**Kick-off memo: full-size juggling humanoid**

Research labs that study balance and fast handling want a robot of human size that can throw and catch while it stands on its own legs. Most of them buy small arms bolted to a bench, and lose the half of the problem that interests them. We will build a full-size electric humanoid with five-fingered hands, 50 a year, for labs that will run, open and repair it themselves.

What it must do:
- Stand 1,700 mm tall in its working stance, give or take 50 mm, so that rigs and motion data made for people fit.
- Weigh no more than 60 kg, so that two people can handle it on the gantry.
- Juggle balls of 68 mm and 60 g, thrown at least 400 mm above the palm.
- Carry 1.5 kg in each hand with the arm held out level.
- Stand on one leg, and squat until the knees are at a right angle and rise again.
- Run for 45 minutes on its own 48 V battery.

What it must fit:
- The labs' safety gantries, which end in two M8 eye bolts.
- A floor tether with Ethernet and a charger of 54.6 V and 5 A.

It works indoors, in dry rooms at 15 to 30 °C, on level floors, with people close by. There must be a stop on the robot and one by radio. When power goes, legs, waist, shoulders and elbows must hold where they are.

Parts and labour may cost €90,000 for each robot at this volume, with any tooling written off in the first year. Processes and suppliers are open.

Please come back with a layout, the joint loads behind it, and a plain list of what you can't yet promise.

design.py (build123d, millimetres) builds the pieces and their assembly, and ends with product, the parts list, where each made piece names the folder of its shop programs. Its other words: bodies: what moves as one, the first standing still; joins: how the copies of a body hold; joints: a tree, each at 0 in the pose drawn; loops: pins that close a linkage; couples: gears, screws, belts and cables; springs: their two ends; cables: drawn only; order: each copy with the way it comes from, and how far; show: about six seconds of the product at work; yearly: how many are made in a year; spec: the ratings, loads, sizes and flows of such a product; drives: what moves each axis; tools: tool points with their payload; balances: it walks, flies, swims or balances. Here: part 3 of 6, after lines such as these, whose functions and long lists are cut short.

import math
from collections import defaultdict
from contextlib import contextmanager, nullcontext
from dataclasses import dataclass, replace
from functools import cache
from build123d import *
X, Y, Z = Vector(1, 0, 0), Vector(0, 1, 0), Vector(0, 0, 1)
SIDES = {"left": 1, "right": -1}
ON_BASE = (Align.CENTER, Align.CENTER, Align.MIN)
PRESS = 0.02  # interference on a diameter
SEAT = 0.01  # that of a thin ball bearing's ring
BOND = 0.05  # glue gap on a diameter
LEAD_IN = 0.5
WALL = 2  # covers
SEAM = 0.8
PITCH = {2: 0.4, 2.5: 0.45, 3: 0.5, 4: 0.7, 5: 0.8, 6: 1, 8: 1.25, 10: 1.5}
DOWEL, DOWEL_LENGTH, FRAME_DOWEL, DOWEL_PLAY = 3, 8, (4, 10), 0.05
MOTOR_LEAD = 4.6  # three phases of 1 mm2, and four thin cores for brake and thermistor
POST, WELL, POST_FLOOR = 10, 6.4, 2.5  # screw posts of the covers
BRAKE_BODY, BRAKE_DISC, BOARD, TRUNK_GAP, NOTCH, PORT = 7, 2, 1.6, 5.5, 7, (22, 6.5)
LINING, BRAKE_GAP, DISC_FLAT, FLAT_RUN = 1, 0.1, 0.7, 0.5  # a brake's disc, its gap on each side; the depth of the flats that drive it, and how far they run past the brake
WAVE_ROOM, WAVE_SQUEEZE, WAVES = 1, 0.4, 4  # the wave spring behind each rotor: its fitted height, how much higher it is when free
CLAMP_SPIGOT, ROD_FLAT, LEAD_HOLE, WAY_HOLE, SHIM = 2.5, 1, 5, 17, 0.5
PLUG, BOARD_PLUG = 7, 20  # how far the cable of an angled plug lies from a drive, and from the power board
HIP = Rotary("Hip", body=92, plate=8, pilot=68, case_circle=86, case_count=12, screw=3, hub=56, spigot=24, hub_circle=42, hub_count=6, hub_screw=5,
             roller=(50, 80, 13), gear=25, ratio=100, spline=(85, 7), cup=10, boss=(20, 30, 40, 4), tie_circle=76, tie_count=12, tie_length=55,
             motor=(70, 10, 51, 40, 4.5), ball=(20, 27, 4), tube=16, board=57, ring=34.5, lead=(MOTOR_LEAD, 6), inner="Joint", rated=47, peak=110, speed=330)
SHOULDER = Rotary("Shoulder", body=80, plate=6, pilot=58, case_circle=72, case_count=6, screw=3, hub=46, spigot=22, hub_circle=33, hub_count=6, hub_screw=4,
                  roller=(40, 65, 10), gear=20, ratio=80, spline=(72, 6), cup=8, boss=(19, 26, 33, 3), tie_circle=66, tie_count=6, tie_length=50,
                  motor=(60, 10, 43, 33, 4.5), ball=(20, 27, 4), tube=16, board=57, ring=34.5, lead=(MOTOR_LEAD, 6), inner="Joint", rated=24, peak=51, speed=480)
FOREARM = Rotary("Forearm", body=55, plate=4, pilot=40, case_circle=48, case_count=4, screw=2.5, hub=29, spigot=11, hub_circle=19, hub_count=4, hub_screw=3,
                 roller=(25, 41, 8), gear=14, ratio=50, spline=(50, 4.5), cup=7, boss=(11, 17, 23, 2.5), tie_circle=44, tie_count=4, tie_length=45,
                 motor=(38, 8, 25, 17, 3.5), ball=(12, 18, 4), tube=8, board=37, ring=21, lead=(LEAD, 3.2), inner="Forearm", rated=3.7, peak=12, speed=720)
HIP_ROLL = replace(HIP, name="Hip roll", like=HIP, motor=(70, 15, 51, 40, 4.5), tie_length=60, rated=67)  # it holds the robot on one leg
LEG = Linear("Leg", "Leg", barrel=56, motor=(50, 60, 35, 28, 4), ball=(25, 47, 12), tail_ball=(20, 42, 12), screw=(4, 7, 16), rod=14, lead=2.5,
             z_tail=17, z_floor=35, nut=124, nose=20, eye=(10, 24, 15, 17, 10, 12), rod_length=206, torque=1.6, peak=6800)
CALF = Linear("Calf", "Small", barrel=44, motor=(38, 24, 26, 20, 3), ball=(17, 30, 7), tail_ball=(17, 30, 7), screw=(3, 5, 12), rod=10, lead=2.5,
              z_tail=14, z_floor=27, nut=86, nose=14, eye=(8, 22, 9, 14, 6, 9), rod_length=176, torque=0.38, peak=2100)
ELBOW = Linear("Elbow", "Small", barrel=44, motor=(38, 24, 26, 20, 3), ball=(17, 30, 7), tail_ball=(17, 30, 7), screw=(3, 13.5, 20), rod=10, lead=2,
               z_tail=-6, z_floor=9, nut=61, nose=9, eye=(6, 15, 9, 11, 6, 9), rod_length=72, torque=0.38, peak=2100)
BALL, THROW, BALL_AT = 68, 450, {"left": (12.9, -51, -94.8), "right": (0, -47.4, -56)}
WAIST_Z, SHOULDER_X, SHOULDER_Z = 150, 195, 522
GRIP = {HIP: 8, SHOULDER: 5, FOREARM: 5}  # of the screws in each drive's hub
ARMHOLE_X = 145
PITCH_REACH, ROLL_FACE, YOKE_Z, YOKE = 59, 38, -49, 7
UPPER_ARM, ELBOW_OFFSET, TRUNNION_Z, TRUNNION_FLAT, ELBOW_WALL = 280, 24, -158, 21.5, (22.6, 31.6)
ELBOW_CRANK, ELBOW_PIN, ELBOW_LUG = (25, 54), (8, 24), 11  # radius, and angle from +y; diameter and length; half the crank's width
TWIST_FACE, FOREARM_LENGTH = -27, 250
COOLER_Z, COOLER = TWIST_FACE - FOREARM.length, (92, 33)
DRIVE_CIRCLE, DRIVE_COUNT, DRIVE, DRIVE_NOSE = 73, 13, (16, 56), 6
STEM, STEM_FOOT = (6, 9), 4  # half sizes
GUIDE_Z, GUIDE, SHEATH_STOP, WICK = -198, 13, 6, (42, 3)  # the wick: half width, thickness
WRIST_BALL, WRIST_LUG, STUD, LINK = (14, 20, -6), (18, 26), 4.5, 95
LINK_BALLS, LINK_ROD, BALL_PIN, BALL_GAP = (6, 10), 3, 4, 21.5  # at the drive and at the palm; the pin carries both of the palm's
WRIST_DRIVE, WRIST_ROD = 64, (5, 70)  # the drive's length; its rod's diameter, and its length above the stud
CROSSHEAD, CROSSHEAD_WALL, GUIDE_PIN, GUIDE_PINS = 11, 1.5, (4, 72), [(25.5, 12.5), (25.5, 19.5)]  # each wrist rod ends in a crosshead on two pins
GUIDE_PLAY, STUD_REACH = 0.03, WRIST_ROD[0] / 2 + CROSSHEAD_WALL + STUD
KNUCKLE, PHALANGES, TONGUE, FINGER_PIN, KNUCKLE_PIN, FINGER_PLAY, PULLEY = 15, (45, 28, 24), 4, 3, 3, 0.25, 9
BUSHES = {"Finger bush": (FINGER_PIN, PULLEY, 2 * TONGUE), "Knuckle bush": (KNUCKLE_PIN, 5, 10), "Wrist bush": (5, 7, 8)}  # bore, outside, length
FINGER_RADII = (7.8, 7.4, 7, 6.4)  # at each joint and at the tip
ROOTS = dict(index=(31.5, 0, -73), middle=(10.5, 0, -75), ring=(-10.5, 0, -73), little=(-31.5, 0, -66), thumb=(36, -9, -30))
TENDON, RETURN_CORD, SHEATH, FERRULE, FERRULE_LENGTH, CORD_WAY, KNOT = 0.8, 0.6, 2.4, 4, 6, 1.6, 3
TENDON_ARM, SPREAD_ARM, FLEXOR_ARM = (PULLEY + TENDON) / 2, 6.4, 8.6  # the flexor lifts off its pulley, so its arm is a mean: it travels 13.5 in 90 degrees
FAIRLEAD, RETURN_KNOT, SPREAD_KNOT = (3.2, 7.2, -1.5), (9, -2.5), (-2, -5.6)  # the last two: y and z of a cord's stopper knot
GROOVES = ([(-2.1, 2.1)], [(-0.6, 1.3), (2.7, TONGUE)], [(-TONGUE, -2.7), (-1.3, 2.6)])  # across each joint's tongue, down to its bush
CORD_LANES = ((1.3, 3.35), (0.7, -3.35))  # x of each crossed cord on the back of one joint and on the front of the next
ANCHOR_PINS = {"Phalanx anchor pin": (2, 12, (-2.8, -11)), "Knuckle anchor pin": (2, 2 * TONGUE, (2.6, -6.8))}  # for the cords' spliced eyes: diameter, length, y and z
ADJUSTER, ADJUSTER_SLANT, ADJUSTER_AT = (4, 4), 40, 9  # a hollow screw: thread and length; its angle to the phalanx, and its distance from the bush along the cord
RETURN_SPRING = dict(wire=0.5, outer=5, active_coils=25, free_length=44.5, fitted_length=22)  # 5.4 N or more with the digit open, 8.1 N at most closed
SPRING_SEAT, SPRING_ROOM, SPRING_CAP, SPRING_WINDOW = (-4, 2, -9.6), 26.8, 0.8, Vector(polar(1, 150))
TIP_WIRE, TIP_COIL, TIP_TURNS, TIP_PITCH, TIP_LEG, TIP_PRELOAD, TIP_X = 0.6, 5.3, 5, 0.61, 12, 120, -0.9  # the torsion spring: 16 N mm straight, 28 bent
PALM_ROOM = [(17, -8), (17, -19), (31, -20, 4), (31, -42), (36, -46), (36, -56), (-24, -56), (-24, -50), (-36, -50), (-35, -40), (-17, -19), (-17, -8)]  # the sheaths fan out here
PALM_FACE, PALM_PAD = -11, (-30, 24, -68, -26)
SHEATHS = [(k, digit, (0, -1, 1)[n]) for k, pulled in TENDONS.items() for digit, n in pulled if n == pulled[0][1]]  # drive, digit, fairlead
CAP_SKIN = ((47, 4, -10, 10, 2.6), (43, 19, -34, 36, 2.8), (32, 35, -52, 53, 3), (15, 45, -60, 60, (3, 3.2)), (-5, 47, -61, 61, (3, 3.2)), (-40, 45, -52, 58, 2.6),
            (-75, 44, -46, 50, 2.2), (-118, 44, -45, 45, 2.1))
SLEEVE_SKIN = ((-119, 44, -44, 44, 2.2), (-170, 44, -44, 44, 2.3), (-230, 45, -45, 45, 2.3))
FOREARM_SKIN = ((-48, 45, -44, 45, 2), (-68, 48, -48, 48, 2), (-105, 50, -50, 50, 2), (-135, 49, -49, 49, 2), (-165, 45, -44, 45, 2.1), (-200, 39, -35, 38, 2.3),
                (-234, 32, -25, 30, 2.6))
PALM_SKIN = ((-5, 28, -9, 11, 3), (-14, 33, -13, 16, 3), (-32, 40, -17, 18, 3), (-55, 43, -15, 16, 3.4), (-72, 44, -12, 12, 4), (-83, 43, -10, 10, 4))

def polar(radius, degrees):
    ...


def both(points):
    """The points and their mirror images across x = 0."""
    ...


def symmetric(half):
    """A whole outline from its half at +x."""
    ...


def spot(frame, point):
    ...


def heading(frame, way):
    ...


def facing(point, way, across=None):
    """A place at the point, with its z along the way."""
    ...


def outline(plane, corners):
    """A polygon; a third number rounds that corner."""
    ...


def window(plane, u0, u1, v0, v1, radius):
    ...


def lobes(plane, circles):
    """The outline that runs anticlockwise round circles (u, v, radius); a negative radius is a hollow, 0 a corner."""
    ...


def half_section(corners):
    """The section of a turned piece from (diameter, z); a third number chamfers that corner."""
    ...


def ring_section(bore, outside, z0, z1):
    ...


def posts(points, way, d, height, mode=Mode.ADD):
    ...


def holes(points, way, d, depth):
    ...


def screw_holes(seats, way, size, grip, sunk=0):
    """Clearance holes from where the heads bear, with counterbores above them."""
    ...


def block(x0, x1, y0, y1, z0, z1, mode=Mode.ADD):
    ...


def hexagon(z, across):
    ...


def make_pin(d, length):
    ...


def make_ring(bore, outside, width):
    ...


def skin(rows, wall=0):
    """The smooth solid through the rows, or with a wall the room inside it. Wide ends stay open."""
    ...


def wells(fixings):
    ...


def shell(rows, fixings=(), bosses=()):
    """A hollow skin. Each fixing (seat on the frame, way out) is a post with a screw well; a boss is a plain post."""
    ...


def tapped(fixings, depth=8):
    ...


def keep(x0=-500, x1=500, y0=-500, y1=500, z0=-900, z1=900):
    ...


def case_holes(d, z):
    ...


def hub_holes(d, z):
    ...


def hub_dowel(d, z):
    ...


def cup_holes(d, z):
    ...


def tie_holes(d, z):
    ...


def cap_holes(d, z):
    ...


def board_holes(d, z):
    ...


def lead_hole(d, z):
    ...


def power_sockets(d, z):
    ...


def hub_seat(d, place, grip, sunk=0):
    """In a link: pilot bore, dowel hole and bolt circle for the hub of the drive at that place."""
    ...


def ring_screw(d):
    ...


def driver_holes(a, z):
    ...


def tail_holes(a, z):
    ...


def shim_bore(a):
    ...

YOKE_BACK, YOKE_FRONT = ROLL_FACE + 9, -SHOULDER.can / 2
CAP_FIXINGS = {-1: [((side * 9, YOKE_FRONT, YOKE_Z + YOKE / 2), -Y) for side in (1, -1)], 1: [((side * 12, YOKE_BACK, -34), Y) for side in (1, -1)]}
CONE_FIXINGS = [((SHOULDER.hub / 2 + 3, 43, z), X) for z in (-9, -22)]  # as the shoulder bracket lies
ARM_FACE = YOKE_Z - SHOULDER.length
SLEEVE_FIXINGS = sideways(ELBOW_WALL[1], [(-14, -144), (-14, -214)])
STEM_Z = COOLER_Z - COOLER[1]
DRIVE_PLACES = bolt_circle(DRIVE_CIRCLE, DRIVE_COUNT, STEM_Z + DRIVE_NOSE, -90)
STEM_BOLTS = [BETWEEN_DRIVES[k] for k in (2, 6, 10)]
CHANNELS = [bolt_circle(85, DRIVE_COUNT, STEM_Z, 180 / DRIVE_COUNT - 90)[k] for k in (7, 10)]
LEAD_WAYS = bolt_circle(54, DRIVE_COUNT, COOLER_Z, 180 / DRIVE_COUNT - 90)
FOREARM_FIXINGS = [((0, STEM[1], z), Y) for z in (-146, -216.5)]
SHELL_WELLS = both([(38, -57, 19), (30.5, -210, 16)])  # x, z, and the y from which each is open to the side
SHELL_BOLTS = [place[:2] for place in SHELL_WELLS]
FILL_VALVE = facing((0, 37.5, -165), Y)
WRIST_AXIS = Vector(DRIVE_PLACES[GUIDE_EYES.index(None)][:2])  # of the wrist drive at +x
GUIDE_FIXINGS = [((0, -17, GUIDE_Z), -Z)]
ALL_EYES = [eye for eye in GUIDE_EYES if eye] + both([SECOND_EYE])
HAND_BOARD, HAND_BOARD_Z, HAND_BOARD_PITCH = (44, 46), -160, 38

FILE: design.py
def make_shoulder_cone(side):
    """Fairs the armhole into the shoulder cap. It lies as the shoulder bracket does: +y toward the torso."""
    rim, fixings = SHOULDER_X - ARMHOLE_X - 1, CONE_FIXINGS
    with BuildPart() as room:
        revolve(outline(Plane.XY, [(0, rim), (62 - WALL, rim), (44 - WALL, 0), (0, 0)]), Axis.Y)
        for seat, way in fixings:
            holes([seat], way, POST, 60)
    with BuildPart() as cone:
        revolve(outline(Plane.XY, [(0, rim), (62, rim), (44, 0), (0, 0)]), Axis.Y)
        add(room.part, mode=Mode.SUBTRACT)
        for way in (1, -1):
            revolve(outline(Plane.XZ, [(0, way * 26), (52, way * 26), (47, way * 50, 40), (46.5, way * 68), (0, way * 68)]), Axis.Z, mode=Mode.SUBTRACT)
        extrude(outline(Plane.XY, [(-70, rim + 1), (-36, rim + 1), (-34, rim - 3), (10, 36), (42, 24), (64, -5), (-70, -5)]), 70, both=True, mode=Mode.SUBTRACT)
        wells(fixings)
        if side < 0:
            mirror(about=Plane.YZ, mode=Mode.REPLACE)
    return cone.part


def make_shoulder_yoke():
    half = SHOULDER.can / 2
    with BuildPart() as yoke:
        extrude(lobes(Plane.XZ.offset(-ROLL_FACE), [(0, 0, 23), (-23, YOKE_Z, 0), (23, YOKE_Z, 0)]), YOKE_BACK - ROLL_FACE, dir=Y)
        extrude(outline(Plane.XY.offset(YOKE_Z), symmetric([(16, -half, 3), (half, -16, 20), (half, 16, 20), (23, ROLL_FACE - 3.5, 9), (23, YOKE_BACK)])), YOKE)
        hub_seat(SHOULDER, facing((0, ROLL_FACE, 0), -Y, X), GRIP[SHOULDER], 4)
        holes([(0, 0, YOKE_Z)], Z, 54, YOKE)
        screw_holes(cap_holes(SHOULDER, YOKE_Z + 3.5), -Z, 3, 4, 3.5)
        block(-3.5, 3.5, ROLL_FACE + 3, YOKE_BACK, YOKE_Z, 0, Mode.SUBTRACT)  # way for the trunk
        block(-3.5, 3.5, 0, YOKE_BACK, YOKE_Z, YOKE_Z + 12, Mode.SUBTRACT)
        tapped(CAP_FIXINGS[-1])
        tapped(CAP_FIXINGS[1], 9)
    return yoke.part


@cache
def cap_shell():
    with BuildPart() as cap:
        add(shell(CAP_SKIN, CAP_FIXINGS[1] + CAP_FIXINGS[-1]))
        extrude(window(Plane.YZ.offset(-42.6), -9, 9, -112, -92, 4), -5)  # stop boss on the inner side
        extrude(outline(Plane.XZ.offset(27), [(0, 0), (70, 1), (70, 70), (-70, 70), (-70, -62)]), ROLL_FACE + 27, dir=Y, mode=Mode.SUBTRACT)  # the bracket swings here
        extrude(outline(Plane.XZ, [(-47, 4), (-70, 4), (-70, -72), (-34, -72)]), 70, both=True, mode=Mode.SUBTRACT)
        block(-70, -30, -30, 33, -72, -10, Mode.SUBTRACT)  # leaves a land on both edges of the armpit
    return cap.part


def make_shoulder_cap(side, way):
    with BuildPart() as cap:
        add(cap_shell())
        keep(y0=way * SEAM / 2, y1=way * 90)
        if side < 0:
            mirror(about=Plane.YZ, mode=Mode.REPLACE)
    return cap.part


def make_elbow_frame():
    inner, outer = ELBOW_WALL
    pivots = [(0, TRUNNION_Z), (-ELBOW_OFFSET, -UPPER_ARM)]
    with BuildPart() as frame:
        extrude(lobes(Plane.YZ, [(23, ARM_FACE, 0), (-23, ARM_FACE, 0), (-63, -228, -40), (*pivots[1], 13), (-7, -222, 30)]), outer, both=True)
        extrude(outline(Plane.XZ, symmetric([(inner, -320), (inner, ARM_FACE - 9, 5.5)])), 60, both=True, mode=Mode.SUBTRACT)
        extrude(window(Plane.YZ, -12, 12, -204, -174, 8), 40, both=True, mode=Mode.SUBTRACT)
        holes([(-outer, -3, -238)], X, 22, 2 * outer)
        hub_seat(SHOULDER, Pos(0, 0, ARM_FACE) * Rot(0, 0, 30), 9)
        holes([(-outer, *p) for p in pivots], X, 10, 2 * outer)
        tapped(SLEEVE_FIXINGS + [((x, -y, z), way) for (x, y, z), way in SLEEVE_FIXINGS], 9)
    return frame.part


def make_arm_sleeve():
    with BuildPart() as sleeve:
        add(shell(SLEEVE_SKIN, SLEEVE_FIXINGS))
        keep(y1=-SEAM / 2)
    return sleeve.part


def make_elbow_lever():
    pin, top, slot = polar(*ELBOW_CRANK), TWIST_FACE + GRIP[FOREARM], ELBOW.rod / 2 + 0.3
    with BuildPart() as lever:
        extrude(lobes(Plane.YZ, [(0, 0, 10), (-3, TWIST_FACE, 0), (10, TWIST_FACE, 0)]), TRUNNION_FLAT, both=True)
        extrude(lobes(Plane.YZ, [(0, 0, 10), (16.5, 0, -6.5), (*pin, 7)]), ELBOW_LUG, both=True)
        extrude(outline(Plane.XY.offset(TWIST_FACE), symmetric([(TRUNNION_FLAT, 0), (TRUNNION_FLAT, 16), (12, ELBOW_OFFSET + 15, 10)])), top - TWIST_FACE)
        block(-slot, slot, -20, 30, -12, 40, Mode.SUBTRACT)
        hub_seat(FOREARM, facing((0, ELBOW_OFFSET, TWIST_FACE), -Z, X), GRIP[FOREARM])
        holes([(-TRUNNION_FLAT, 0, 0)], X, ELBOW_PIN[0] - PRESS, 2 * TRUNNION_FLAT)
        holes([(-ELBOW_LUG, *pin)], X, ELBOW.eye[0], 2 * ELBOW_LUG)
    return lever.part


def make_cooling_frame():
    """Holds the thirteen small drives."""
    with BuildPart() as frame:
        revolve(half_section([(34, COOLER_Z), (COOLER[0], COOLER_Z), (COOLER[0], STEM_Z), (51, STEM_Z), (51, COOLER_Z - 4), (34, COOLER_Z - 4)]), Axis.Z)
        holes(DRIVE_PLACES, Z, DRIVE[0] + 0.2, COOLER[1])
        holes(DRIVE_PLACES, -Z, 10, DRIVE_NOSE)
        screw_holes(cap_holes(FOREARM, COOLER_Z), -Z, FOREARM.screw, 4)
        holes(STEM_BOLTS, Z, 3, 9)
        holes(CHANNELS, Z, 2.8, COOLER[1])
        holes(both([(*p, STEM_Z) for p in GUIDE_PINS]), Z, GUIDE_PIN[0] + GUIDE_PLAY, 4)
        holes(LEAD_WAYS, -Z, 5, 10)  # each drive's lead
    return frame.part


def make_small_drive(rod, length):
    with BuildPart() as drive:
        revolve(half_section([(rod + 0.06, -DRIVE_NOSE), (10, -DRIVE_NOSE, LEAD_IN), (10, 0), (DRIVE[0], 0), (DRIVE[0], length, 1), (0, length), (0, length - 6), (rod + 0.06, length - 6)]), Axis.Z)
    return drive.part


def make_finger_drive_rod():
    with BuildPart() as rod:
        posts([(0, 0, -24)], Z, 4, 50)
        holes([(-2, 0, -21.5)], X, CORD_WAY, 4)  # the tendon's eye
    return rod.part


def make_wrist_drive_rod():
    """z = 0 is the tapped hole for the ball stud."""
    with BuildPart() as rod:
        posts([(0, 0, WRIST_ROD[1])], -Z, WRIST_ROD[0], WRIST_ROD[1] + 3.5)
        holes([(-3, 0, 0)], X, 3, 6)
    return rod.part


def make_crosshead():
    """Its two pins take the link's side thrust and moment, so that the drive only pushes and pulls. The ball stud draws the rod, which stands on the origin, into its cradle."""
    (x, front), (_, rear) = pins = [(u - WRIST_AXIS.X, v - WRIST_AXIS.Y) for u, v in GUIDE_PINS]
    face, rim = STUD - STUD_REACH, GUIDE_PIN[0] / 2 + 1.2
    with BuildPart() as crosshead:
        extrude(lobes(Plane.XY, [(x, front, rim), (x, rear + 2, rim), (-0.5, -1, 0), (-0.5, 3.5, 0), (face, 3.5, 0), (face, -3, 0), (x - rim - 3.5, rear + 1, -3.5)]), CROSSHEAD / 2, both=True)
        Hole(WRIST_ROD[0] / 2)
        with Locations(*pins):
            Hole((GUIDE_PIN[0] + GUIDE_PLAY) / 2)
        holes([(face, 0, 0)], X, 3.1, -face)
    return crosshead.part


def make_wrist_link():
    with BuildPart() as link:
        posts([(0, 0, 0)], Z, LINK_ROD, LINK)
        for z, ball in zip((0, LINK), LINK_BALLS):
            posts([(-1.6, 0, z)], X, ball + 2.4, 3.2)
            with Locations((0, 0, z)):
                Sphere(ball / 2 + 0.03, rotation=(0, 90, 0), mode=Mode.SUBTRACT)
    return link.part


def make_ball_stud():
    with BuildPart() as stud:
        Sphere(LINK_BALLS[0] / 2)
        revolve(half_section([(0, 0), (3.2, 0), (3.2, STUD - 1.2), (4.6, STUD - 0.7), (4.6, STUD), (3, STUD), (3, STUD + 6, 0.3), (0, STUD + 6)]), Axis.Z)
        extrude(hexagon(-LINK_BALLS[0] / 2, 2), 2, mode=Mode.SUBTRACT)
    return stud.part


def make_palm_ball():
    with BuildPart() as ball:
        Sphere(LINK_BALLS[1] / 2)
        Hole((BALL_PIN + BOND) / 2)
    return ball.part


def make_wrist_stem():
    """The sheaths' ferrules butt against its flange, which takes the whole grip; their liners go on through its holes."""
    half, deep = STEM
    with BuildPart() as stem:
        extrude(lobes(Plane.XZ, [(half, STEM_Z, 0), (-half, STEM_Z, 0), (0, -FOREARM_LENGTH, half)]), deep, both=True)
        posts([(0, 0, STEM_Z)], -Z, 66, STEM_FOOT)
        for side in (1, -1):  # leads, hoses and crossheads
            extrude(window(Plane.XY.offset(STEM_Z), side * 10, side * 50, -6.5, 50, 6.5), -STEM_FOOT, mode=Mode.SUBTRACT)
        flange = [(12, -30.5), (12, -27), (21, -27), (21, -deep), (25, -deep), (25, deep), (29, deep), (29, 23), (22, 23), (22, deep), (7.8, deep), (7.8, 32.5)]
        extrude(outline(Plane.XY.offset(GUIDE_Z), symmetric(flange)), SHEATH_STOP)
        holes([(*eye, GUIDE_Z) for eye in ALL_EYES], Z, CORD_WAY, SHEATH_STOP)
        extrude(window(Plane.YZ, -4.6, 4.6, -FOREARM_LENGTH - 20, 15 - FOREARM_LENGTH, 3.5), 10, both=True, mode=Mode.SUBTRACT)
        screw_holes(STEM_BOLTS, -Z, 3, STEM_FOOT)
        holes([(*STEM_BOLTS[1][:2], GUIDE_Z)], Z, 3.4, SHEATH_STOP)  # the key reaches the rear screw through this
        holes(both([(*p, GUIDE_Z) for p in GUIDE_PINS]), Z, GUIDE_PIN[0] - PRESS, SHEATH_STOP)
        holes([(-half, deep + 6, 21 - FOREARM_LENGTH)], X, 18, 2 * half)  # the palm's balls pass here when the hand bends back
        holes([(0, 0, -FOREARM_LENGTH)], Y, 5, deep)
        holes([(0, 0, -FOREARM_LENGTH)], -Y, 4, deep)
        holes([(-half, 0, z) for z in (HAND_BOARD_Z - HAND_BOARD_PITCH / 2, HAND_BOARD_Z + HAND_BOARD_PITCH / 2)], X, 3, 2 * half)
        tapped(GUIDE_FIXINGS, SHEATH_STOP)
        tapped(FOREARM_FIXINGS)
    return stem.part


def make_hand_board():
    with BuildPart() as board:
        Box(*HAND_BOARD, BOARD, align=ON_BASE)
        holes([(0, way * HAND_BOARD_PITCH / 2, 0) for way in (1, -1)], Z, 3.2, BOARD)
    return board.part


def make_sweat_unit():
    """Water tank with a micropump. A membrane in its side lets air in and no water out"""
    with BuildPart() as unit:
        extrude(window(Plane.XY, -8, 8, -23, 23, 3), 3)
        extrude(window(Plane.XY, -18, 18, -15, 15, 5), 16)
        holes([(0, 15, 10)], -Y, 5, 0.5)
        screw_holes([(0, way * HAND_BOARD_PITCH / 2, 0) for way in (1, -1)], Z, 3, 3)
    return unit.part


def make_evaporator():
    """A wet mat on the back of the cooling frame. It fills a window of the shell, so that its vapour leaves outside"""
    with BuildPart() as mat:
        revolve(ring_section(COOLER[0] + BOND, COOLER[0] + 2 * WICK[1], STEM_Z, COOLER_Z), Axis.Z)
        keep(x0=-WICK[0], x1=WICK[0], y0=0)
    return mat.part

def make_tendon_guide():
    """Its stepped holes shut the sheaths' ferrules in under the stem's flange. Its front is the white band of the forearm."""
    plan = [(12, -36.5, 20), (24, -31, 2), (24, -21), (14, -14), (14, -9.2), (25.2, -9.2, 3), (25.2, 9.2, 3), (8, 9.2), (4.5, 13), (4.5, 20), (9, 26), (9, 30.5, 3)]
    with BuildPart() as guide:
        extrude(outline(Plane.XY.offset(GUIDE_Z), symmetric(plan)), -GUIDE)
        block(-STEM[0] - 0.2, STEM[0] + 0.2, -STEM[1] - 0.2, STEM[1] + 0.2, GUIDE_Z, GUIDE_Z - GUIDE, Mode.SUBTRACT)
        for d, depth in ((FERRULE + 0.2, FERRULE_LENGTH + 0.2), (SHEATH + 0.4, GUIDE)):
            holes([(*eye, GUIDE_Z) for eye in ALL_EYES], -Z, d, depth)
        wells(GUIDE_FIXINGS)
    return guide.part


def make_forearm_shell(way):
    seats = [((x, -SEAM / 2, z), Y * way) for x, z in SHELL_BOLTS]
    with BuildPart() as cover:
        add(shell(FOREARM_SKIN, FOREARM_FIXINGS + seats) if way > 0 else shell(FOREARM_SKIN, (), seats))
        keep(y0=-SEAM / 2, y1=way * 90)
        if way < 0:
            holes([seat for seat, _ in seats], -Y, 2.3, 8)
            for side in (1, -1):  # a tongue stands between two notches of the top edge
                extrude(window(Plane.XZ.offset(10), side * 24, side * 35, FOREARM_SKIN[0][0] - 8, 0, 3), 40, mode=Mode.SUBTRACT)
            extrude(outline(Plane.XZ.offset(14), symmetric([(24.4, GUIDE_Z + 0.4), (24.4, GUIDE_Z - GUIDE - 2), (21, GUIDE_Z - GUIDE - 4), (19, -240)])), 40, mode=Mode.SUBTRACT)
        else:
            block(-WICK[0] - 0.2, WICK[0] + 0.2, 0, 60, STEM_Z - 0.2, COOLER_Z + 0.2, Mode.SUBTRACT)  # the evaporator's window
            block(-60, 60, 24, 60, STEM_Z - 0.2, COOLER_Z + 0.2, Mode.SUBTRACT)  # leaves a land on both its edges
            for x, z, y in SHELL_WELLS:  # each screw well is opened where its wall would run out
                block(x, 2 * x, y, 60, z - 2.5, z + 2.5, Mode.SUBTRACT)
            holes([FILL_VALVE.position], heading(FILL_VALVE, Z), 5.2, 12)
            block(-40, 40, 10, 40, -FOREARM_LENGTH, 19 - FOREARM_LENGTH, Mode.SUBTRACT)  # the palm's lugs swing through here
    return cover.part


def make_wrist_cross():
    half = WRIST_LUG[0] - FINGER_PLAY
    with BuildPart() as cross:
        extrude(window(Plane.YZ, -4.5, 4.5, -4.5, 4.5, 1.5), half, both=True)
        holes([(0, -5, 0)], Y, 5, 10)
        for side in (1, -1):
            holes([(side * half, 0, 0)], X * -side, 4, 9)
    return cross.part


# ---------------------------------------------------------------- hands
def root_place(digit, side):
    """Where a digit's knuckle swings: about y, the digit along -z."""
    x, y, z = ROOTS[digit]
    return facing((side * x, y, z), X * -side, Y * -side) if digit == "thumb" else Pos(side * x, y, z)


def outward(digit):
    return 1 if digit in ("ring", "little") else -1


def fairlead_place(digit, side):
    return root_place(digit, side) * Rot(0, -50 * side * (digit == "thumb"), 0)


def fairlead(digit, way):
    """A cord's hole in the left palm, from the seat of its sheath: way -1 for the flexor, 1 for the tendon over the knuckle's back, 0 for the one that spreads.
    The first two pass the knuckle's pin on its closing side, as the return cord does."""
    seat = 10 if digit == "thumb" else 13.5
    if not way:
        return [(-3 * outward(digit), 0, seat), (-SPREAD_ARM * outward(digit), 0, 1.5)]
    return [(outward(digit) * FAIRLEAD[0] * (digit != "middle"), way * FAIRLEAD[1], z) for z in (seat, FAIRLEAD[2])]


def crossing(k):
    """The tangent on which a cord passes through phalanx k, from the back of one joint's bush to the front of the next."""
    (near, far), (y, z) = CORD_LANES[k], polar(TENDON_ARM, -math.degrees(math.asin(2 * TENDON_ARM / PHALANGES[k])))
    return [(near, y, z), (far, -y, -PHALANGES[k] - z)]


def tip_cord():
    """The second crossed cord, on its way from the anchor pin to the back of the middle joint."""
    _, y, z = crossing(0)[1]
    return [(-0.6, *ANCHOR_PINS["Phalanx anchor pin"][2]), (CORD_LANES[1][0], -y, z)]


def return_cord():
    """From the back of the base joint to the return spring's seat, a little beside its middle."""
    return [(-1.4, *polar(TENDON_ARM, -12)), tuple(Vector(SPRING_SEAT) + (1, 0.5, 0))]


def adjuster_line(k):
    """In phalanx k, the tangent on which its crossed cord leaves the bush for the hollow screw in its back."""
    return facing((CORD_LANES[k - 1][1], *polar(TENDON_ARM, 180 + ADJUSTER_SLANT)), (0, *polar(1, ADJUSTER_SLANT - 90)), X)


def tip_legs(bend):
    """Root and tip of each leg of the tip joint's spring."""
    near, far = Pos(TIP_X, TIP_COIL, 0), Rot(-bend, 0, 0) * Pos(TIP_X + TIP_PITCH * (TIP_TURNS + bend / 360), TIP_COIL, 0)
    return [(place.position, spot(place, Z * way * TIP_LEG)) for place, way in ((near, 1), (far, -1))]


def cord_way(start, end):
    way = Vector(end) - Vector(start)
    holes([start], way, CORD_WAY, way.length)


def pin_holes(point, way, d, reach):
    """A pin passes one cheek and cuts its thread in the other."""
    holes([point], way, d + 0.2, reach)
    holes([point], -way, d - PITCH[d], reach)


def pulley(k, z):
    """The seat of a joint's bush, and the grooves that bare it: the cords run on the bronze only."""
    for x0, x1 in GROOVES[k]:
        holes([(x0, 0, z)], X, 17, x1 - x0)
    holes([(-TONGUE, 0, z)], X, PULLEY, 2 * TONGUE)


def tongue_outline(top):
    return lobes(Plane.YZ, [(0, -KNUCKLE, 6.5), (7.5, -6, -2.5), (5, top, 0), (-5, top, 0), (-7.5, -6, -2.5)])


def make_headless_screw(d, length):
    with BuildPart() as pin:
        add(make_pin(d, length))
        block(-0.15, 0.15, -d, d, length - 0.7, length, Mode.SUBTRACT)
    return pin.part


def make_knuckle():
    pin, _, anchor = ANCHOR_PINS["Knuckle anchor pin"]
    with BuildPart() as knuckle:
        extrude(tongue_outline(6), 6, both=True)
        extrude(lobes(Plane.XZ, symmetric([(TONGUE, -30, 0), (TONGUE + 2.5, -5.6, -2.5), (0, 0, 6)])), 7, both=True, mode=Mode.INTERSECT)
        extrude(window(Plane.XZ, *GROOVES[0][0], -30, -4.2, 1.6), 7, both=True, mode=Mode.SUBTRACT)
        holes([(-TONGUE, 0, -KNUCKLE)], X, PULLEY, 2 * TONGUE)
        holes([(0, -5, 0)], Y, BUSHES["Knuckle bush"][1], 10)
        holes([(-6, *SPREAD_KNOT)], X, CORD_WAY, 12)  # the tendon that spreads is knotted behind a cheek
        holes([(-6, *anchor)], X, pin + 0.1, 12)  # for the first crossed cord of a finger with one drive
    return knuckle.part


def make_palm(side):
    inner, outer = WRIST_LUG
    thumb, gap = Vector(ROOTS["thumb"]), 5 + FINGER_PLAY
    with BuildPart() as tongue:
        extrude(tongue_outline(0), TONGUE, both=True)
        pulley(0, -KNUCKLE)
    with BuildPart() as room:
        extrude(outline(Plane.XZ, PALM_ROOM), 9, both=True)
        with Locations(fairlead_place("thumb", 1)):
            block(-6.5, 7.5, -11, 11, -8, 13, Mode.SUBTRACT)  # seats the thumb's three sheaths
    with BuildPart() as palm:
        add(skin(PALM_SKIN))
        extrude(outline(Plane.XZ, [(-50, 0), (-50, -60), (-39, -71, 6), (-20, -71), (-18.5, -78), (0, -78), (2, -80), (19, -80), (21, -78), (39, -78, 6), (50, -66), (50, 0)]),
                30, both=True, mode=Mode.INTERSECT)
        extrude(lobes(Plane.YZ, [(0, 0, 7), (-7, -16, 0), (11, -16, 0), (*WRIST_BALL[1:], 5)]), outer, both=True)
        extrude(outline(Plane.YZ, [(-30, 10), (-30, -18), (-4, -13), (4, -13), (9, -21), (30, -21), (30, 10)]), inner, both=True, mode=Mode.SUBTRACT)
        extrude(outline(Plane.YZ, [(9, -13), (30, -21), (30, 10), (-6, 10), (9, -0.5)]), BALL_GAP, both=True, mode=Mode.SUBTRACT)  # the links lean here
        block(PALM_PAD[0] - 1, PALM_PAD[1] + 1, -30, PALM_FACE, PALM_PAD[2] - 1, PALM_PAD[3] + 1, Mode.SUBTRACT)
        posts([thumb - Z * 10], Z, 13, 20)
        holes([thumb - Z * gap], Z, 15, 2 * gap)
        pin_holes(thumb, Z, KNUCKLE_PIN, 12)
        holes([thumb], Z, KNUCKLE_PIN + 0.2, 30)
        for digit in ("index", "ring", "little"):
            x, _, z = ROOTS[digit]
            extrude(window(Plane.XZ, x - 7, x + 7, z - 20, z + 7, 6), gap, both=True, mode=Mode.SUBTRACT)
            pin_holes(ROOTS[digit], Y, KNUCKLE_PIN, 20)
        with Locations(ROOTS["middle"]):
            add(tongue.part)
        add(room.part, mode=Mode.SUBTRACT)
        for _, digit, way in SHEATHS:
            place, (seat, mouth) = fairlead_place(digit, 1), fairlead(digit, way)
            cord_way(spot(place, seat), spot(place, mouth))
            holes([spot(place, seat)], spot(place, seat) - spot(place, mouth), FERRULE - 0.2, 7)  # grips the ferrule's barbs
        for digit in ROOTS:
            place, (x, _, z), (closed, spread) = fairlead_place(digit, 1), fairlead(digit, 1)[1], {"thumb": (6, 14), "middle": (2, 2)}.get(digit, (0, 6.5))
            fan = [(x + outward(digit) * u, v) for u, v in ((1, z), (-1, z), (-spread, -9), (closed, -9))]
            for way in (1, -1):  # fans, in which the cords follow the knuckle
                extrude(outline(Plane(place * Plane.XZ.offset(-way * 6.7).location), fan), 1.5, both=True, mode=Mode.SUBTRACT)
            knot = spot(place, (x, *RETURN_KNOT))
            holes([knot], heading(place, -Y), 1.2, 2)
            holes([knot], heading(place, Y), KNOT, 20)
        holes([(-outer, 0, 0)], X, BUSHES["Wrist bush"][1], 2 * outer)
        pin_holes((0, *WRIST_BALL[1:]), X, BALL_PIN, outer)
        holes([(0, -8, -47)], -Y, 4, 4)  # the touch pad's lead
        if side < 0:
            mirror(about=Plane.YZ, mode=Mode.REPLACE)
    return palm.part


def pad_field(k):
    """The flat on phalanx k for its touch pad: y, and z from and to."""
    return 1.6 - FINGER_RADII[k + 1], -PHALANGES[k] + (9 if k < 2 else 5), -9 if k else -12


def make_phalanx(k):
    """The flexor ends on a steel pin in the first, which also houses the return spring. Each further one is turned by a crossed cord, which is tensioned by a hollow screw in its back."""
    length, near, far = PHALANGES[k], *FINGER_RADII[k:k + 2]
    row = lambda z, r: (z, r + 0.3, -r, r, 2.8)
    tip = (row(6 - length, far), row(2 - length, 0.74 * far), row(-length, 0.2 * far)) if k == 2 else (row(-length, far), row(-length - 9, far))
    with BuildPart() as phalanx:
        add(skin((row(9, near), row(0, near), *tip)))
        extrude(lobes(Plane.YZ, [(0, 0, near - 0.2), (-12, -length / 2, 0), (0, -length, far - 0.2 if k < 2 else 11), (12, -length / 2, 0)]), 12, both=True, mode=Mode.INTERSECT)
        block(-TONGUE - FINGER_PLAY, TONGUE + FINGER_PLAY, -12, 12, -near - 0.4, 12, Mode.SUBTRACT)
        pin_holes((0, 0, 0), X, FINGER_PIN, 12)
        if k:
            line, (root, end) = adjuster_line(k), tip_legs(0)[k - 1]
            holes([spot(line, Z * 4)], heading(line, Z), ADJUSTER[0] - PITCH[ADJUSTER[0]], 20)
            holes([root - Y * TIP_WIRE / 2 - Z * length * (k == 1)], end - root, 2 * TIP_WIRE, TIP_LEG + 1)  # the spring's leg bears on the back of this hole
        else:
            (pin, _, anchor), bore, seat = ANCHOR_PINS["Phalanx anchor pin"], RETURN_SPRING["outer"] + 0.4, facing(SPRING_SEAT, -Z, SPRING_WINDOW)
            holes([(-12, *anchor)], X, pin + 0.1, 24)
            block(-1.2, 1.2, -12, anchor[0] + 2.1, anchor[1] - 2.5, 0, Mode.SUBTRACT)
            cord_way(*tip_cord())
            start, end = map(Vector, return_cord())
            cord_way(start, end + (end - start) / 20)
            holes([SPRING_SEAT], -Z, bore, SPRING_ROOM)
            with Locations(seat):  # the spring is pushed in past the lips of this slot, its cap through the wide end
                block(0, 8, 0.4 - bore / 2, bore / 2 - 0.4, 0, SPRING_ROOM, Mode.SUBTRACT)
                block(0, 8, 0.1 - bore / 2, bore / 2 - 0.1, SPRING_ROOM - 2, SPRING_ROOM, Mode.SUBTRACT)
        if k < 2:
            for side in (1, -1):
                extrude(outline(Plane.YZ.offset(side * TONGUE), [(-12, far + 0.4 - length), (far + 0.4, far + 0.4 - length, far), (far + 0.4, -length - 12), (-12, -length - 12)]),
                        side * 10, mode=Mode.SUBTRACT)
            pulley(k + 1, -length)
            start, end = map(Vector, crossing(k))
            cord_way(start, end)
            with Locations(facing(end, start - end) * Pos(0, 0, 6)):
                Cone(CORD_WAY, CORD_WAY / 3, 6, align=ON_BASE, mode=Mode.SUBTRACT)  # a bell mouth, for the cord lifts off its bush when the joint is well bent
        y, z0, z1 = pad_field(k)
        block(-12, 12, -12, y, z0, z1, Mode.SUBTRACT)
    return phalanx.part


def make_return_spring():
    return make_ring(RETURN_SPRING["outer"] - 2 * RETURN_SPRING["wire"], RETURN_SPRING["outer"], RETURN_SPRING["fitted_length"])


def make_spring_cap():
    """The return cord runs through the spring, and its knot lies in this cup."""
    with BuildPart() as cap:
        revolve(half_section([(1, -2.2), (3.5, -2.2, 0.3), (3.5, 0), (RETURN_SPRING["outer"], 0), (RETURN_SPRING["outer"], SPRING_CAP), (2.6, SPRING_CAP), (2.6, -1.6), (1, -1.6)]), Axis.Z)
    return cap.part


def make_tip_spring(bend):
    """Its coils lie round the tip joint's bush, and wind up as the joint bends."""
    near, far = tip_legs(bend)
    with BuildPart() as spring:
        posts([X * (near[0].X - TIP_WIRE / 2)], X, 2 * TIP_COIL + TIP_WIRE, far[0].X - near[0].X + TIP_WIRE)
        holes([X * -TONGUE], X, 2 * TIP_COIL - TIP_WIRE, 2 * TONGUE)
        for root, end in (near, far):
            posts([root], end - root, TIP_WIRE - SEAT, TIP_LEG)
    return spring.part


def make_cord_adjuster():
    """The cord's knot lies in its hollow; backing it out takes up 2 mm of slack."""
    with BuildPart() as screw:
        add(make_headless_screw(*ADJUSTER))
        revolve(half_section([(0, 0), (2, 0), (1, 1), (1, 2), (2.4, 2), (2.4, ADJUSTER[1]), (0, ADJUSTER[1])]), Axis.Z, mode=Mode.SUBTRACT)
    return screw.part


def make_finger_pad(k):
    y, z0, z1 = pad_field(k)
    with BuildPart() as pad:
        extrude(window(Plane.XZ.offset(-y), -5.5, 5.5, z0 + 0.3, z1 - 0.3, 2), 2)
        chamfer(pad.faces().sort_by(Axis.Y)[0].edges(), 1.2)
    return pad.part


def make_palm_pad():
    x0, x1, z0, z1 = PALM_PAD
    with BuildPart() as pad:
        extrude(window(Plane.XZ.offset(-PALM_FACE), (x0 - x1) / 2, (x1 - x0) / 2, z0, z1, 4), 2.5)
        chamfer(pad.faces().sort_by(Axis.Y)[0].edges(), 1.2)
    return pad.part


def make_ball():
    with BuildPart() as ball:
        Sphere(BALL / 2)
    return ball.part


# ---------------------------------------------------------------- the parts list, and the book of where each copy goes
PIECES, PLACES, BODIES = {}, defaultdict(list), defaultdict(list, pelvis=[])
JOINS, JOINTS, LOOPS, COUPLES, SPRINGS, DRIVES, CABLES, TOOLS = [], [], [], [], [], [], [], []
SOCKETS, FUSED = {}, {}  # the body and place of each drive, and of each lead's fuse
BENCHES = [[]]  # the steps of the robot, then those of each group that is being built aside
BLACK, BRIGHT, STEEL = "black anodised", "aluminium", "bright steel"
RED, JACKET, CORD, YELLOW = "red plastic", "black rubber", "white plastic", "yellow plastic"
AL6061, AL7075, CRMO = "aluminium 6061-T6", "aluminium 7075-T6", "alloy steel 42CrMo4"
STEEL_DENSITY = 7.8


def made(name, material, finish, **more):
    PIECES[name] = {"folder": name.lower().replace(" ", "_"), "material": material, "finish": finish, **more}


def bought(name, sold_as, material, finish, grams, **more):
    PIECES[name] = {"bought": sold_as, "material": material, "finish": finish, "grams": round(grams, 1), **more}


def ring_grams(bore, outside, width):
    return STEEL_DENSITY * math.pi / 4 * (outside ** 2 - bore ** 2) * width / 1000


def threads(points, way, d, length, male=False, pitch=None):
    return [{"male": male, "d": d, "pitch": pitch or PITCH[d], "from": list(p), "to": list(Vector(p) + way * length)} for p in points]


def copy(piece, body, place):
    PLACES[piece].append(place)
    BODIES[body].append(f"{piece}-{len(PLACES[piece])}")
    return BODIES[body][-1]


def step(names, frame, way, travel):
    """A step of the order: the copies come from that way, which is given in the frame. A list is a path of several moves."""
    coming = {"path": [list(heading(frame, move)) for move in way]} if isinstance(way, list) else {"from": list(heading(frame, way)), "travel": travel}
    BENCHES[-1].append({"put": names, **(coming if any("put" in s for s in BENCHES[-1]) else {})})


def put(piece, body, place, way=Z, travel=60, join=None):
    name = copy(piece, body, place)
    step([name], place, way, travel)
    if join:
        JOINS.append([name, *join])
    return name


def put_unit(parts, way=Z, travel=60):
    """The parts of one bought unit: (piece, body, place) and, if it has one, the copy and the kind of its join."""
    names = [copy(*part[:3]) for part in parts]
    JOINS.extend([name, *part[3:]] for name, part in zip(names, parts) if part[3:])
    step(names, parts[0][2], way, travel)
    return names


@contextmanager
def group(name, frame, way=Z, travel=100):
    BENCHES.append([])
    yield
    steps = BENCHES.pop()
    BENCHES[-1].append({"group": name, "steps": steps})
    step([f"@{name}"], frame, way, travel)


def screws(size, length, body, frame, seats, way, sunk=8, aside=None):
    """Cap screws of class 12.9 that are driven along the way, with their heads on the seats; some come to that line from aside. All threads in metal get medium thread locker."""
    piece = f"Screw M{size}x{length}"
    PIECES[piece] = {"bought": f"ISO4762 M{size}x{length}", "finish": "blackened steel"}
    step([copy(piece, body, frame * facing(p, -way)) for p in seats], frame, [-way * (length + sunk), aside] if aside else -way, length + sunk)


def joint(name, kind, on, moves, frame, axis, limits=None, posed=0, **more):
    JOINTS.append({"name": name, "type": kind, "on": on, "moves": moves, "at": list(frame.position), "axis": list(heading(frame, axis)), **more})
    if limits:
        JOINTS[-1]["range"] = [round(limit - posed, 2) for limit in limits]


def cable(d, finish, *legs):
    """Each leg is a body, its frame and the points that the cable passes there. Between two points in a list it runs straight."""
    bodies, points, straight = zip(*((body, spot(frame, p), isinstance(run, list) and heading(frame, Vector(run[1]) - Vector(run[0])))
                                     for body, frame, *runs in legs for run in runs for p in (run if isinstance(run, list) else [run])))
    ways = [(straight[k] or points[min(k + 1, len(points) - 1)] - points[max(k - 1, 0)]).normalized() for k in range(len(points))]
    for end, inner in ((0, 1), (-1, -2)):
        ways[end] = ways[end] * 2 * ways[end].dot(ways[inner]) - ways[inner]
    CABLES.append({"d": d, "finish": finish, "through": [[body, list(p), list(way)] for body, p, way in zip(bodies, points, ways)]})


def bearing(name, sold_as, grams):
    bought(f"{name} inner ring", sold_as, "bearing steel", STEEL, grams / 2)
    bought(f"{name} outer ring", sold_as, "bearing steel", STEEL, grams / 2)


def motor(name, sold_as, stator_grams, rotor_grams):
    bought(f"{name} stator", sold_as, "laminated steel and copper", "copper", stator_grams)
    bought(f"{name} rotor", sold_as, "steel ring with neodymium magnets", "nickel", rotor_grams)


for d, roller_grams, gear_grams, torque, motor_grams in ((HIP, 270, 260, 0.75, (180, 70)), (SHOULDER, 150, 150, 0.5, (138, 54)), (FOREARM, 50, 64, 0.12, (40, 14))):
    for part in ("gear housing", "motor housing", "retainer", "end bell", "end cap"):
        made(f"{d.name} {part}", AL6061, BRIGHT if d is FOREARM else BLACK)
    made(f"{d.name} output hub", AL7075, BLACK)
    made(f"{d.name} clamp disc", CRMO, STEEL)
    made(f"{d.name} cable tube", AL6061, BRIGHT)
    made(f"{d.name} rotor shaft", CRMO, STEEL)
    reducer = f"strain wave reducer, short hollow cup set {d.gear}, {d.ratio} to 1, {d.rated} N m at 2000 rpm" + ", 75 N m mean load" * (d is HIP)
    for part, share in (("circular spline", 0.5), ("flexspline", 0.2), ("wave generator", 0.3)):
        bought(f"{d.name} {part}", reducer, "alloy steel", STEEL, gear_grams * share)
    bearing(f"{d.name} output bearing", "crossed roller bearing {} x {} x {}".format(*d.roller), roller_grams)
    motor(d.name, f"frameless torque motor {d.motor[0]} x {d.motor[1]}, 48 V, {torque} N m, with thermistor", *motor_grams)
    for part, sizes in (("housing", (d.roller[1] - 5, d.roller[1])), ("hub", (d.roller[0], d.hub))):
        bought(f"{d.name} {part} shim", "precision shim ring {} x {}, chosen from 0.4 to 0.7 thick".format(*sizes), "spring steel", STEEL, ring_grams(*sizes, SHIM))
    bought(f"{d.name} lip seal", f"shaft seal {d.hub} x {d.hub + 7} x 4, NBR", "rubber NBR", "black rubber", 3)
for part, material, finish in (("motor housing", AL6061, BLACK), ("cable tube", AL6061, BRIGHT), ("rotor shaft", CRMO, STEEL)):
    made(f"{HIP_ROLL.name} {part}", material, finish)
motor(HIP_ROLL.name, "frameless torque motor {} x {}, 48 V, 1.1 N m, with thermistor".format(*HIP_ROLL.motor), 250, 104)
for d, number, preload, torque, grams in ((SHOULDER, 6704, 14, 0.8, 80), (FOREARM, 6701, 9, 0.15, 32)):
    bearing(f"{d.inner} rotor bearing", "thin ball bearing {}-2RS C3, {} x {} x {}".format(number, *d.ball), d.ball[0] / 4)
    bought(f"{d.inner} wave spring", f"wave spring washer for a {d.ball[1]} seat, {preload} N at {WAVE_ROOM} high", "spring steel", STEEL, d.ball[0] / 100, flexible=True)
    brake = f"slim spring-applied brake {torque} N m, 48 V 4 W, {d.board - 1} x 9, gap set by its maker, floating disc with two flats"
    bought(f"{d.inner} brake", brake, "steel", "zinc steel", grams, threads=threads(board_holes(d, BRAKE_BODY), -Z, 2, 6))
    bought(f"{d.inner} brake disc", brake, "steel", "grey steel", grams / 8)
    for ring, bore, more in (("motor", d.ball[0], {}), ("output", d.tube, {"threads": threads([ring_screw(d)], -Y, 2, 3)})):
        bought(f"{d.inner} {ring} encoder ring", f"axial nonius magnet ring {d.ring:g} on a steel hub, bore {bore}, two tracks, absolute", "steel", "grey steel", d.tube / 2, **more)
PIECES["Set screw"] = {"bought": "ISO4026 M2x3", "finish": "blackened steel"}
made("Joint driver board", "FR4", "green")
bought("Forearm driver board", "ring servo drive 37 mm, 48 V 5 A, CAN, with a nonius reader on each face, top-entry sockets and brake output", "FR4", "green", 8)

for a, screw_grams, newtons in ((LEG, 480, 8000), (CALF, 200, 2500), (ELBOW, 110, 2500)):
    made(f"{a.name} barrel", AL6061, BLACK, threads=threads([(0, 0, a.z_neck)], -Z, a.thread, 8, pitch=1))
    made(f"{a.name} nose", AL7075, BLACK, threads=threads([(0, 0, a.z_neck - 2)], -Z, a.thread, 6, True, 1))
    made(f"{a.name} tail cap", AL7075, BLACK)
    screw_set = f"inverted roller screw {a.rod} x {a.lead}, nut {a.nut} long, {newtons} N" + ", rod with two flats" * (a is not LEG)
    bought(f"{a.name} screw nut", screw_set, "bearing steel", STEEL, 0.5 * screw_grams)
    bought(f"{a.name} screw rod", screw_set, "bearing steel", STEEL if a is ELBOW else "blackened steel", 0.5 * screw_grams, threads=threads([(0, 0, -a.eye[3])], -Z, a.eye[4], a.eye[5] + 3))
    bought(f"{a.name} rod end", f"rod end M{a.eye[4]}, short, bore {a.eye[0]}, {'wide-angle ball' if a is CALF else 'lined eye'}", "steel", "blackened steel", 45 if a is LEG else 12,
           threads=threads([(0, 0, SHIM - a.eye[3])], -Z, a.eye[4], a.eye[5] + SHIM, True))
bought("Calf rod end ball", PIECES["Calf rod end"]["bought"], "bearing steel", STEEL, 5)
for a, number, rpm, amps, grams in ((LEG, "7005-B", 7400, 45, (480, 130, 74, 70)), (CALF, 7903, 7900, 15, (120, 34, 17, 38))):
    motor(f"{a.inner} screw", f"frameless torque motor {a.motor[0]} x {a.motor[1]}, 48 V, {a.torque} N m, {rpm} rpm, with thermistor", *grams[:2])
    bearing(f"{a.inner} screw bearing", "angular contact ball bearing {}, {} x {} x {}".format(number, *a.ball), grams[2])
    bought(f"{a.inner} preload shim", f"shim ring DIN 988 {shim_bore(a)} x {a.ball[1]}, chosen from 0.3 to 0.7 thick", "spring steel", STEEL, a.rod / 6)
    bought(f"{a.inner} rod end shim", f"precision shim ring {a.eye[4]} x {a.shoulder}, chosen from 0.1 to 0.9 thick", "spring steel", STEEL, a.rod / 70)
    brake = f"slim spring-applied brake {a.torque} N m, 48 V 4 W, {a.motor[0] - 2} x 9, gap set by its maker, floating disc with two flats"
    bought(f"{a.inner} screw brake", brake, "steel", "zinc steel", grams[3])
    bought(f"{a.inner} screw brake disc", brake, "steel", "grey steel", ring_grams(a.motor[3], a.disc, LINING))
    bought(f"{a.inner} rod bush", f"flanged guide bush with wiper {a.rod} x {a.rod + 4}" + ", bore with two flats" * (a is not LEG), "phosphor bronze", "bronze", a.rod - 2)
    driver = f"micro servo drive {a.driver} mm, 48 V {amps} A peak, CAN, two 30 A bus sockets, brake output, absolute encoder reader that counts 4096 turns without power"
    bought(f"{a.inner} screw driver", driver, "FR4", "green", a.driver / 2)
bearing("Leg tail bearing", "angular contact ball bearing 7004-B, {} x {} x {}".format(*LEG.tail_ball), 64)
# bore, the hole that it fits, length
GROMMETS = {"Lead grommet": (*SHOULDER.lead, 5), "Forearm lead grommet": (*FOREARM.lead, 5), "Frame grommet": (WAY_HOLE - 2, WAY_HOLE, 6), "Elbow grommet": (9, FOREARM.spigot, 2.5)}
for name, sizes in GROMMETS.items():
    bought(name, "ribbed silicone sleeve grommet {} x {} x {}".format(*sizes), "silicone", "black rubber", 0.1)
bought("Encoder magnet", "diametric encoder magnet 6 x 2", "neodymium", "nickel", 0.4)


def fit_rotary(d, name, case, output, place, turned):
    """Builds a rotary drive from its output end back. case and output are the links that carry those ends; turned is the place of the hub."""
    rotor, n, at = f"{name} rotor", (d.like or d).name, lambda z: place * Pos(0, 0, z)
    rear = at(d.length - (d.like or d).length)
    rings_at = at(d.length - (SHOULDER if d.inner == "Joint" else d).length)
    housing = put(f"{n} gear housing", case, place)
    put(f"{n} housing shim", case, at(d.z_disc), -Z)
    _, race = put_unit([(f"{n} output bearing outer ring", case, at(d.z_roller), housing, "press"), (f"{n} output bearing inner ring", output, at(d.z_roller))], -Z)
    put(f"{n} hub shim", output, at(d.z_roller - SHIM), -Z)
    retainer = put(f"{n} retainer", case, place, -Z)
    put(f"{n} lip seal", case, at(d.z_roller - 6), -Z, join=(retainer, "press"))
    hub = put(f"{n} output hub", output, turned, -Z, join=(race, "press"))
    put("Dowel", output, turned * Pos(*hub_dowel(d, -DOWEL_LENGTH / 2)[0]), -Z, join=(hub, "press"))
    put(f"{n} clamp disc", output, turned)
    cup = put(f"{n} flexspline", output, turned)
    screws(d.boss[3], d.cup_screw, output, turned, cup_holes(d, d.z_cup + 3), -Z)
    put(f"{n} circular spline", case, place)
    put(f"{d.name} cable tube", output, place, join=(hub, "glue"))
    rings = f"{d.inner} rotor bearing outer ring", f"{d.inner} rotor bearing inner ring"
    with group(f"{name} motor", place):
        can = put(f"{d.name} motor housing", case, place)
        stator = put(f"{d.name} stator", case, at(d.z_stack), join=(can, "glue"))
        with group(f"{name} shaft", place):  # the front bearing locates the rotor; both are pressed on by their inner rings only
            shaft = put(f"{d.name} rotor shaft", rotor, place)
            magnets = put(f"{d.name} rotor", rotor, at(d.z_stack), join=(shaft, "glue"))
            put_unit([(rings[0], case, at(d.z_ball), can, "glue"), (rings[1], rotor, at(d.z_ball), shaft, "press")], -Z)
        wave = put(f"{n} wave generator", rotor, place, -Z, join=(shaft, "press"))
        put_unit([(f"{d.inner} brake", case, at(d.z_brake)), (f"{d.inner} brake disc", rotor, at(d.z_brake))])
        put_unit([(rings[0], case, at(d.z_bell - d.ball[2])), (rings[1], rotor, at(d.z_bell - d.ball[2]), shaft, "press")])
        put(f"{d.inner} wave spring", case, at(d.z_bell))
        bell = put(f"{n} end bell", case, rear)
        put("Forearm lead grommet" if d is FOREARM else "Lead grommet", case, place * Pos(*lead_hole(d, d.z_bell)[0]), Z, 10, (bell, "press"))
        put(f"{d.inner} motor encoder ring", rotor, rings_at, join=(shaft, "press"))
    put(f"{d.inner} driver board", case, at(d.z_board))
    screws(2, 10, case, place, board_holes(d, d.z_board + BOARD), -Z)
    put(f"{d.inner} output encoder ring", output, rings_at)
    put("Set screw", output, place * facing(ring_screw(d), Y), Z, 5)
    put(f"{n} end cap", case, rear)
    screws(d.screw, d.tie_length, case, place, tie_holes(d, d.z_tie), -Z)
    SOCKETS[name] = (case, place)
    cable(d.lead[0], RED, (case, place, *lead_hole(d, d.z_brake - 1), *lead_hole(d, d.z_board + BOARD)))
    for ends in zip(power_sockets(d, d.z_board + BOARD), power_sockets(d, d.length + PLUG + 2)):
        cable(5, YELLOW, (case, place, *ends))
    turns = 1 if heading(place, Z).dot(Vector(*next(j for j in JOINTS if j["name"] == name)["axis"])) > 0 else -1
    carried = next(j for j in JOINTS if j["name"] == name)["moves"] == case
    joint(rotor, "hinge", case, rotor, at(d.z_stack), Z * turns)
    COUPLES.append({"follows": rotor, "drive": name, "ratio": d.ratio if carried else -d.ratio, "between": [wave, cup], "unit": True})
    DRIVES.append({"joint": name, "by": [stator, magnets], "rated": d.rated, "peak": d.peak, "speed": d.speed, "brake": True})


def case_screws(d, body, place, bracket=True):
    """Through the bracket and the retainer, or through the retainer alone where the drive hangs by its end cap."""
    screws(d.screw, d.plate + 4 if bracket else 8, body, place, case_holes(d, 1 + d.screw if bracket else d.z_mount), Z)


def hub_screws(d, body, place):
    screws(d.hub_screw, {5: 16, 4: 12, 3: 10}[d.hub_screw], body, place, hub_holes(d, -GRIP[d]), Z)


def aim(anchor, eye, across):
    """The places of an actuator's barrel and of its rod's eye."""
    way = (eye - anchor).normalized()
    across = across - way * across.dot(way)
    return facing(anchor, way, across), facing(eye, way, across)


def fit_linear(a, name, on, pushes, place, tip, clocked=0):
    """Builds a linear drive in its barrel, and closes the nose and then the tail. It hangs on one link and pushes another; clocked turns its sockets."""
    case, rod, rotor, n, at = f"{name} barrel", f"{name} rod", f"{name} rotor", f"{a.inner} screw", lambda z: place * Pos(0, 0, z)
    tail, rear, front = place * Rot(0, 0, clocked), "Leg tail" if a is LEG else n, at(a.z_front - a.ball[2])
    barrel = put(f"{a.name} barrel", case, tail)
    _, race = put_unit([(f"{rear} bearing outer ring", case, at(a.z_nut), barrel, "press"), (f"{rear} bearing inner ring", rotor, at(a.z_nut))], Z, 120)
    armature = Pos(0, 0, a.z_brake + BRAKE_BODY) * Rot(0, 180, 0)
    put_unit([(f"{n} brake", case, tail * armature, barrel, "glue"), (f"{n} brake disc", rotor, place * armature)], -Z, 120)
    nut, screw = put_unit([(f"{a.name} screw nut", rotor, place, race, "press"), (f"{a.name} screw rod", rod, tip)], Z, 120)
    stator = put(f"{n} stator", case, at(a.z_stack), Z, 300, (barrel, "glue"))
    magnets = put(f"{n} rotor", rotor, at(a.z_stack), Z, 300, (nut, "glue"))
    put_unit([(f"{n} bearing outer ring", case, front), (f"{n} bearing inner ring", rotor, front, nut, "press")], Z, 220)
    put(f"{a.inner} preload shim", case, at(a.z_front), Z, 220)
    nose = put(f"{a.name} nose", case, place, Z, 220)
    put(f"{a.inner} rod bush", case, at(a.length), Z, 180, (nose, "press"))
    put("Encoder magnet", rotor, at(a.z_nut - 2), -Z, join=(nut, "glue"))
    with group(f"{name} tail", place, -Z, 30):
        put(f"{a.name} tail cap", case, tail)
        put(f"{n} driver", case, tail * Pos(0, 0, a.z_floor))
        screws(2, 6, case, tail, driver_holes(a, a.z_floor + 2), -Z)
    screws(*a.screw[::2], case, tail, tail_holes(a, a.z_joint - a.screw[1]), Z)
    SOCKETS[name] = (case, tail)
    cable(MOTOR_LEAD, RED, (case, tail, [(0, -a.tail_circle / 2, z) for z in (a.z_stack - a.motor[4], a.z_nut)]))
    for x in (-TRUNK_GAP, TRUNK_GAP):
        cable(4.4, JACKET, (case, tail, *((x, a.barrel / 2 + out, a.z_floor + PORT[1] / 2) for out in (-PLUG, PLUG))))
    for x in (-1.6, 0, 1.6):  # the phases, out of their sleeve
        cable(1.6, RED, (case, tail, [(x, -a.tail_circle / 2, z) for z in (a.z_nut, a.z_nut - 1)], (x, -a.driver / 2, a.z_floor + 1.5)))
    ends = [(rod, tip, pushes)] + [(case, place * Rot(180, 0, 0), on)] * (a is not ELBOW)
    for body, end, (link, frame) in ends:
        balls = [("Calf rod end ball", link, facing(end.position, heading(frame, X)))] * (a is CALF)
        put(f"{a.inner} rod end shim", body, end * Pos(0, 0, -a.eye[3]))
        put_unit([(f"{a.name} rod end", body, end), *balls])
    if a is CALF:
        joint(f"{name} swing", "ball", on[0], case, place, Z, (-15, 15))
    else:
        joint(f"{name} swing", "hinge", on[0], case, place, X)
    joint(f"{name} stroke", "slide", case, rod, at(a.length), Z)
    joint(rotor, "hinge", case, rotor, at(a.z_stack), Z)
    LOOPS.append({"between": [rod, pushes[0]], "at": list(tip.position), "axis": list(heading(tip, X)), **({"type": "ball"} if a is CALF else {})})
    COUPLES.append({"follows": rotor, "drive": f"{name} stroke", "ratio": -360 / a.lead, "between": [nut, screw], "unit": True})
    return [stator, magnets]


def crank_drive(name, by, a, anchor, crank, turns, speed):
    """A linear drive on a crank is rated where its lever is shortest, at an end of the crank's turn. The anchor (y, z) counts from the joint."""
    pins = [Vector(polar(crank[0], crank[1] + turn)) for turn in turns]
    lever = min(pin.cross((pin - Vector(anchor)).normalized()).length for pin in pins) / 1000
    DRIVES.append({"joint": name, "by": by, "rated": round(a.force * lever, 1), "peak": round(a.peak * lever, 1), "speed": speed, "brake": True})


PIECES["Dowel"] = {"bought": f"ISO2338 {DOWEL}x{DOWEL_LENGTH}"}
PIECES["Frame dowel"] = {"bought": "ISO2338 {}x{}".format(*FRAME_DOWEL)}

GREY, WHITE, DARK = "#b4b6b9 paint", "#ececec paint", "#1e1e20 plastic"
for name in ("Pelvis frame", "Waist bracket", "Hip bracket", "Hip fork", "Thigh frame", "Shank frame", "Ankle block", "Shoulder bracket", "Shoulder yoke", "Elbow frame",
             "Elbow lever", "Wrist stem", "Knuckle", "Foot plate"):
    made(name, AL7075, BLACK)
for name in ("Torso base", "Torso side", "Shoulder girdle", "Neck post", "Cooling frame"):
    made(name, AL6061, BRIGHT)
for name in ("Thigh front cover", "Thigh rear cover", "Knee cover", "Knee cheek left", "Knee cheek right", "Shin cover", "Shoe"):
    made(name, "PA12", GREY)
for name in ("Pelvis cover", "Pelvis nose", "Calf cover left", "Calf cover right", "Arm sleeve", "Forearm front shell", "Forearm rear shell", "Head carrier", "Battery rail",
             "Proximal phalanx", "Middle phalanx", "Distal phalanx",
             *(f"{part} {hand}" for part in ("Shoulder cone", "Shoulder front cap", "Shoulder rear cap", "Palm") for hand in SIDES)):
    made(name, "PA12", DARK)
for name, finish in (("Chest shell", WHITE), ("Back shell", WHITE), ("Tendon guide", "white plastic"), ("Belly front shell", "#9a9ca1 paint"), ("Belly rear shell", "#9a9ca1 paint"),
                     ("Hip drum", "#2e2e31 paint"), ("Head dome", "silver paint"), ("Nape cover", "silver paint")):
    made(name, "PA12", finish)
made("Visor", "resin", "#08080a plastic")
made("Neck sleeve", "silicone", "#77777a plastic")
made("Sole", "rubber", "black rubber")
made("Back panel", "aluminium 5052-H32", BRIGHT)
made("Ankle cross", CRMO, "blackened steel")
made("Wrist cross", CRMO, STEEL)
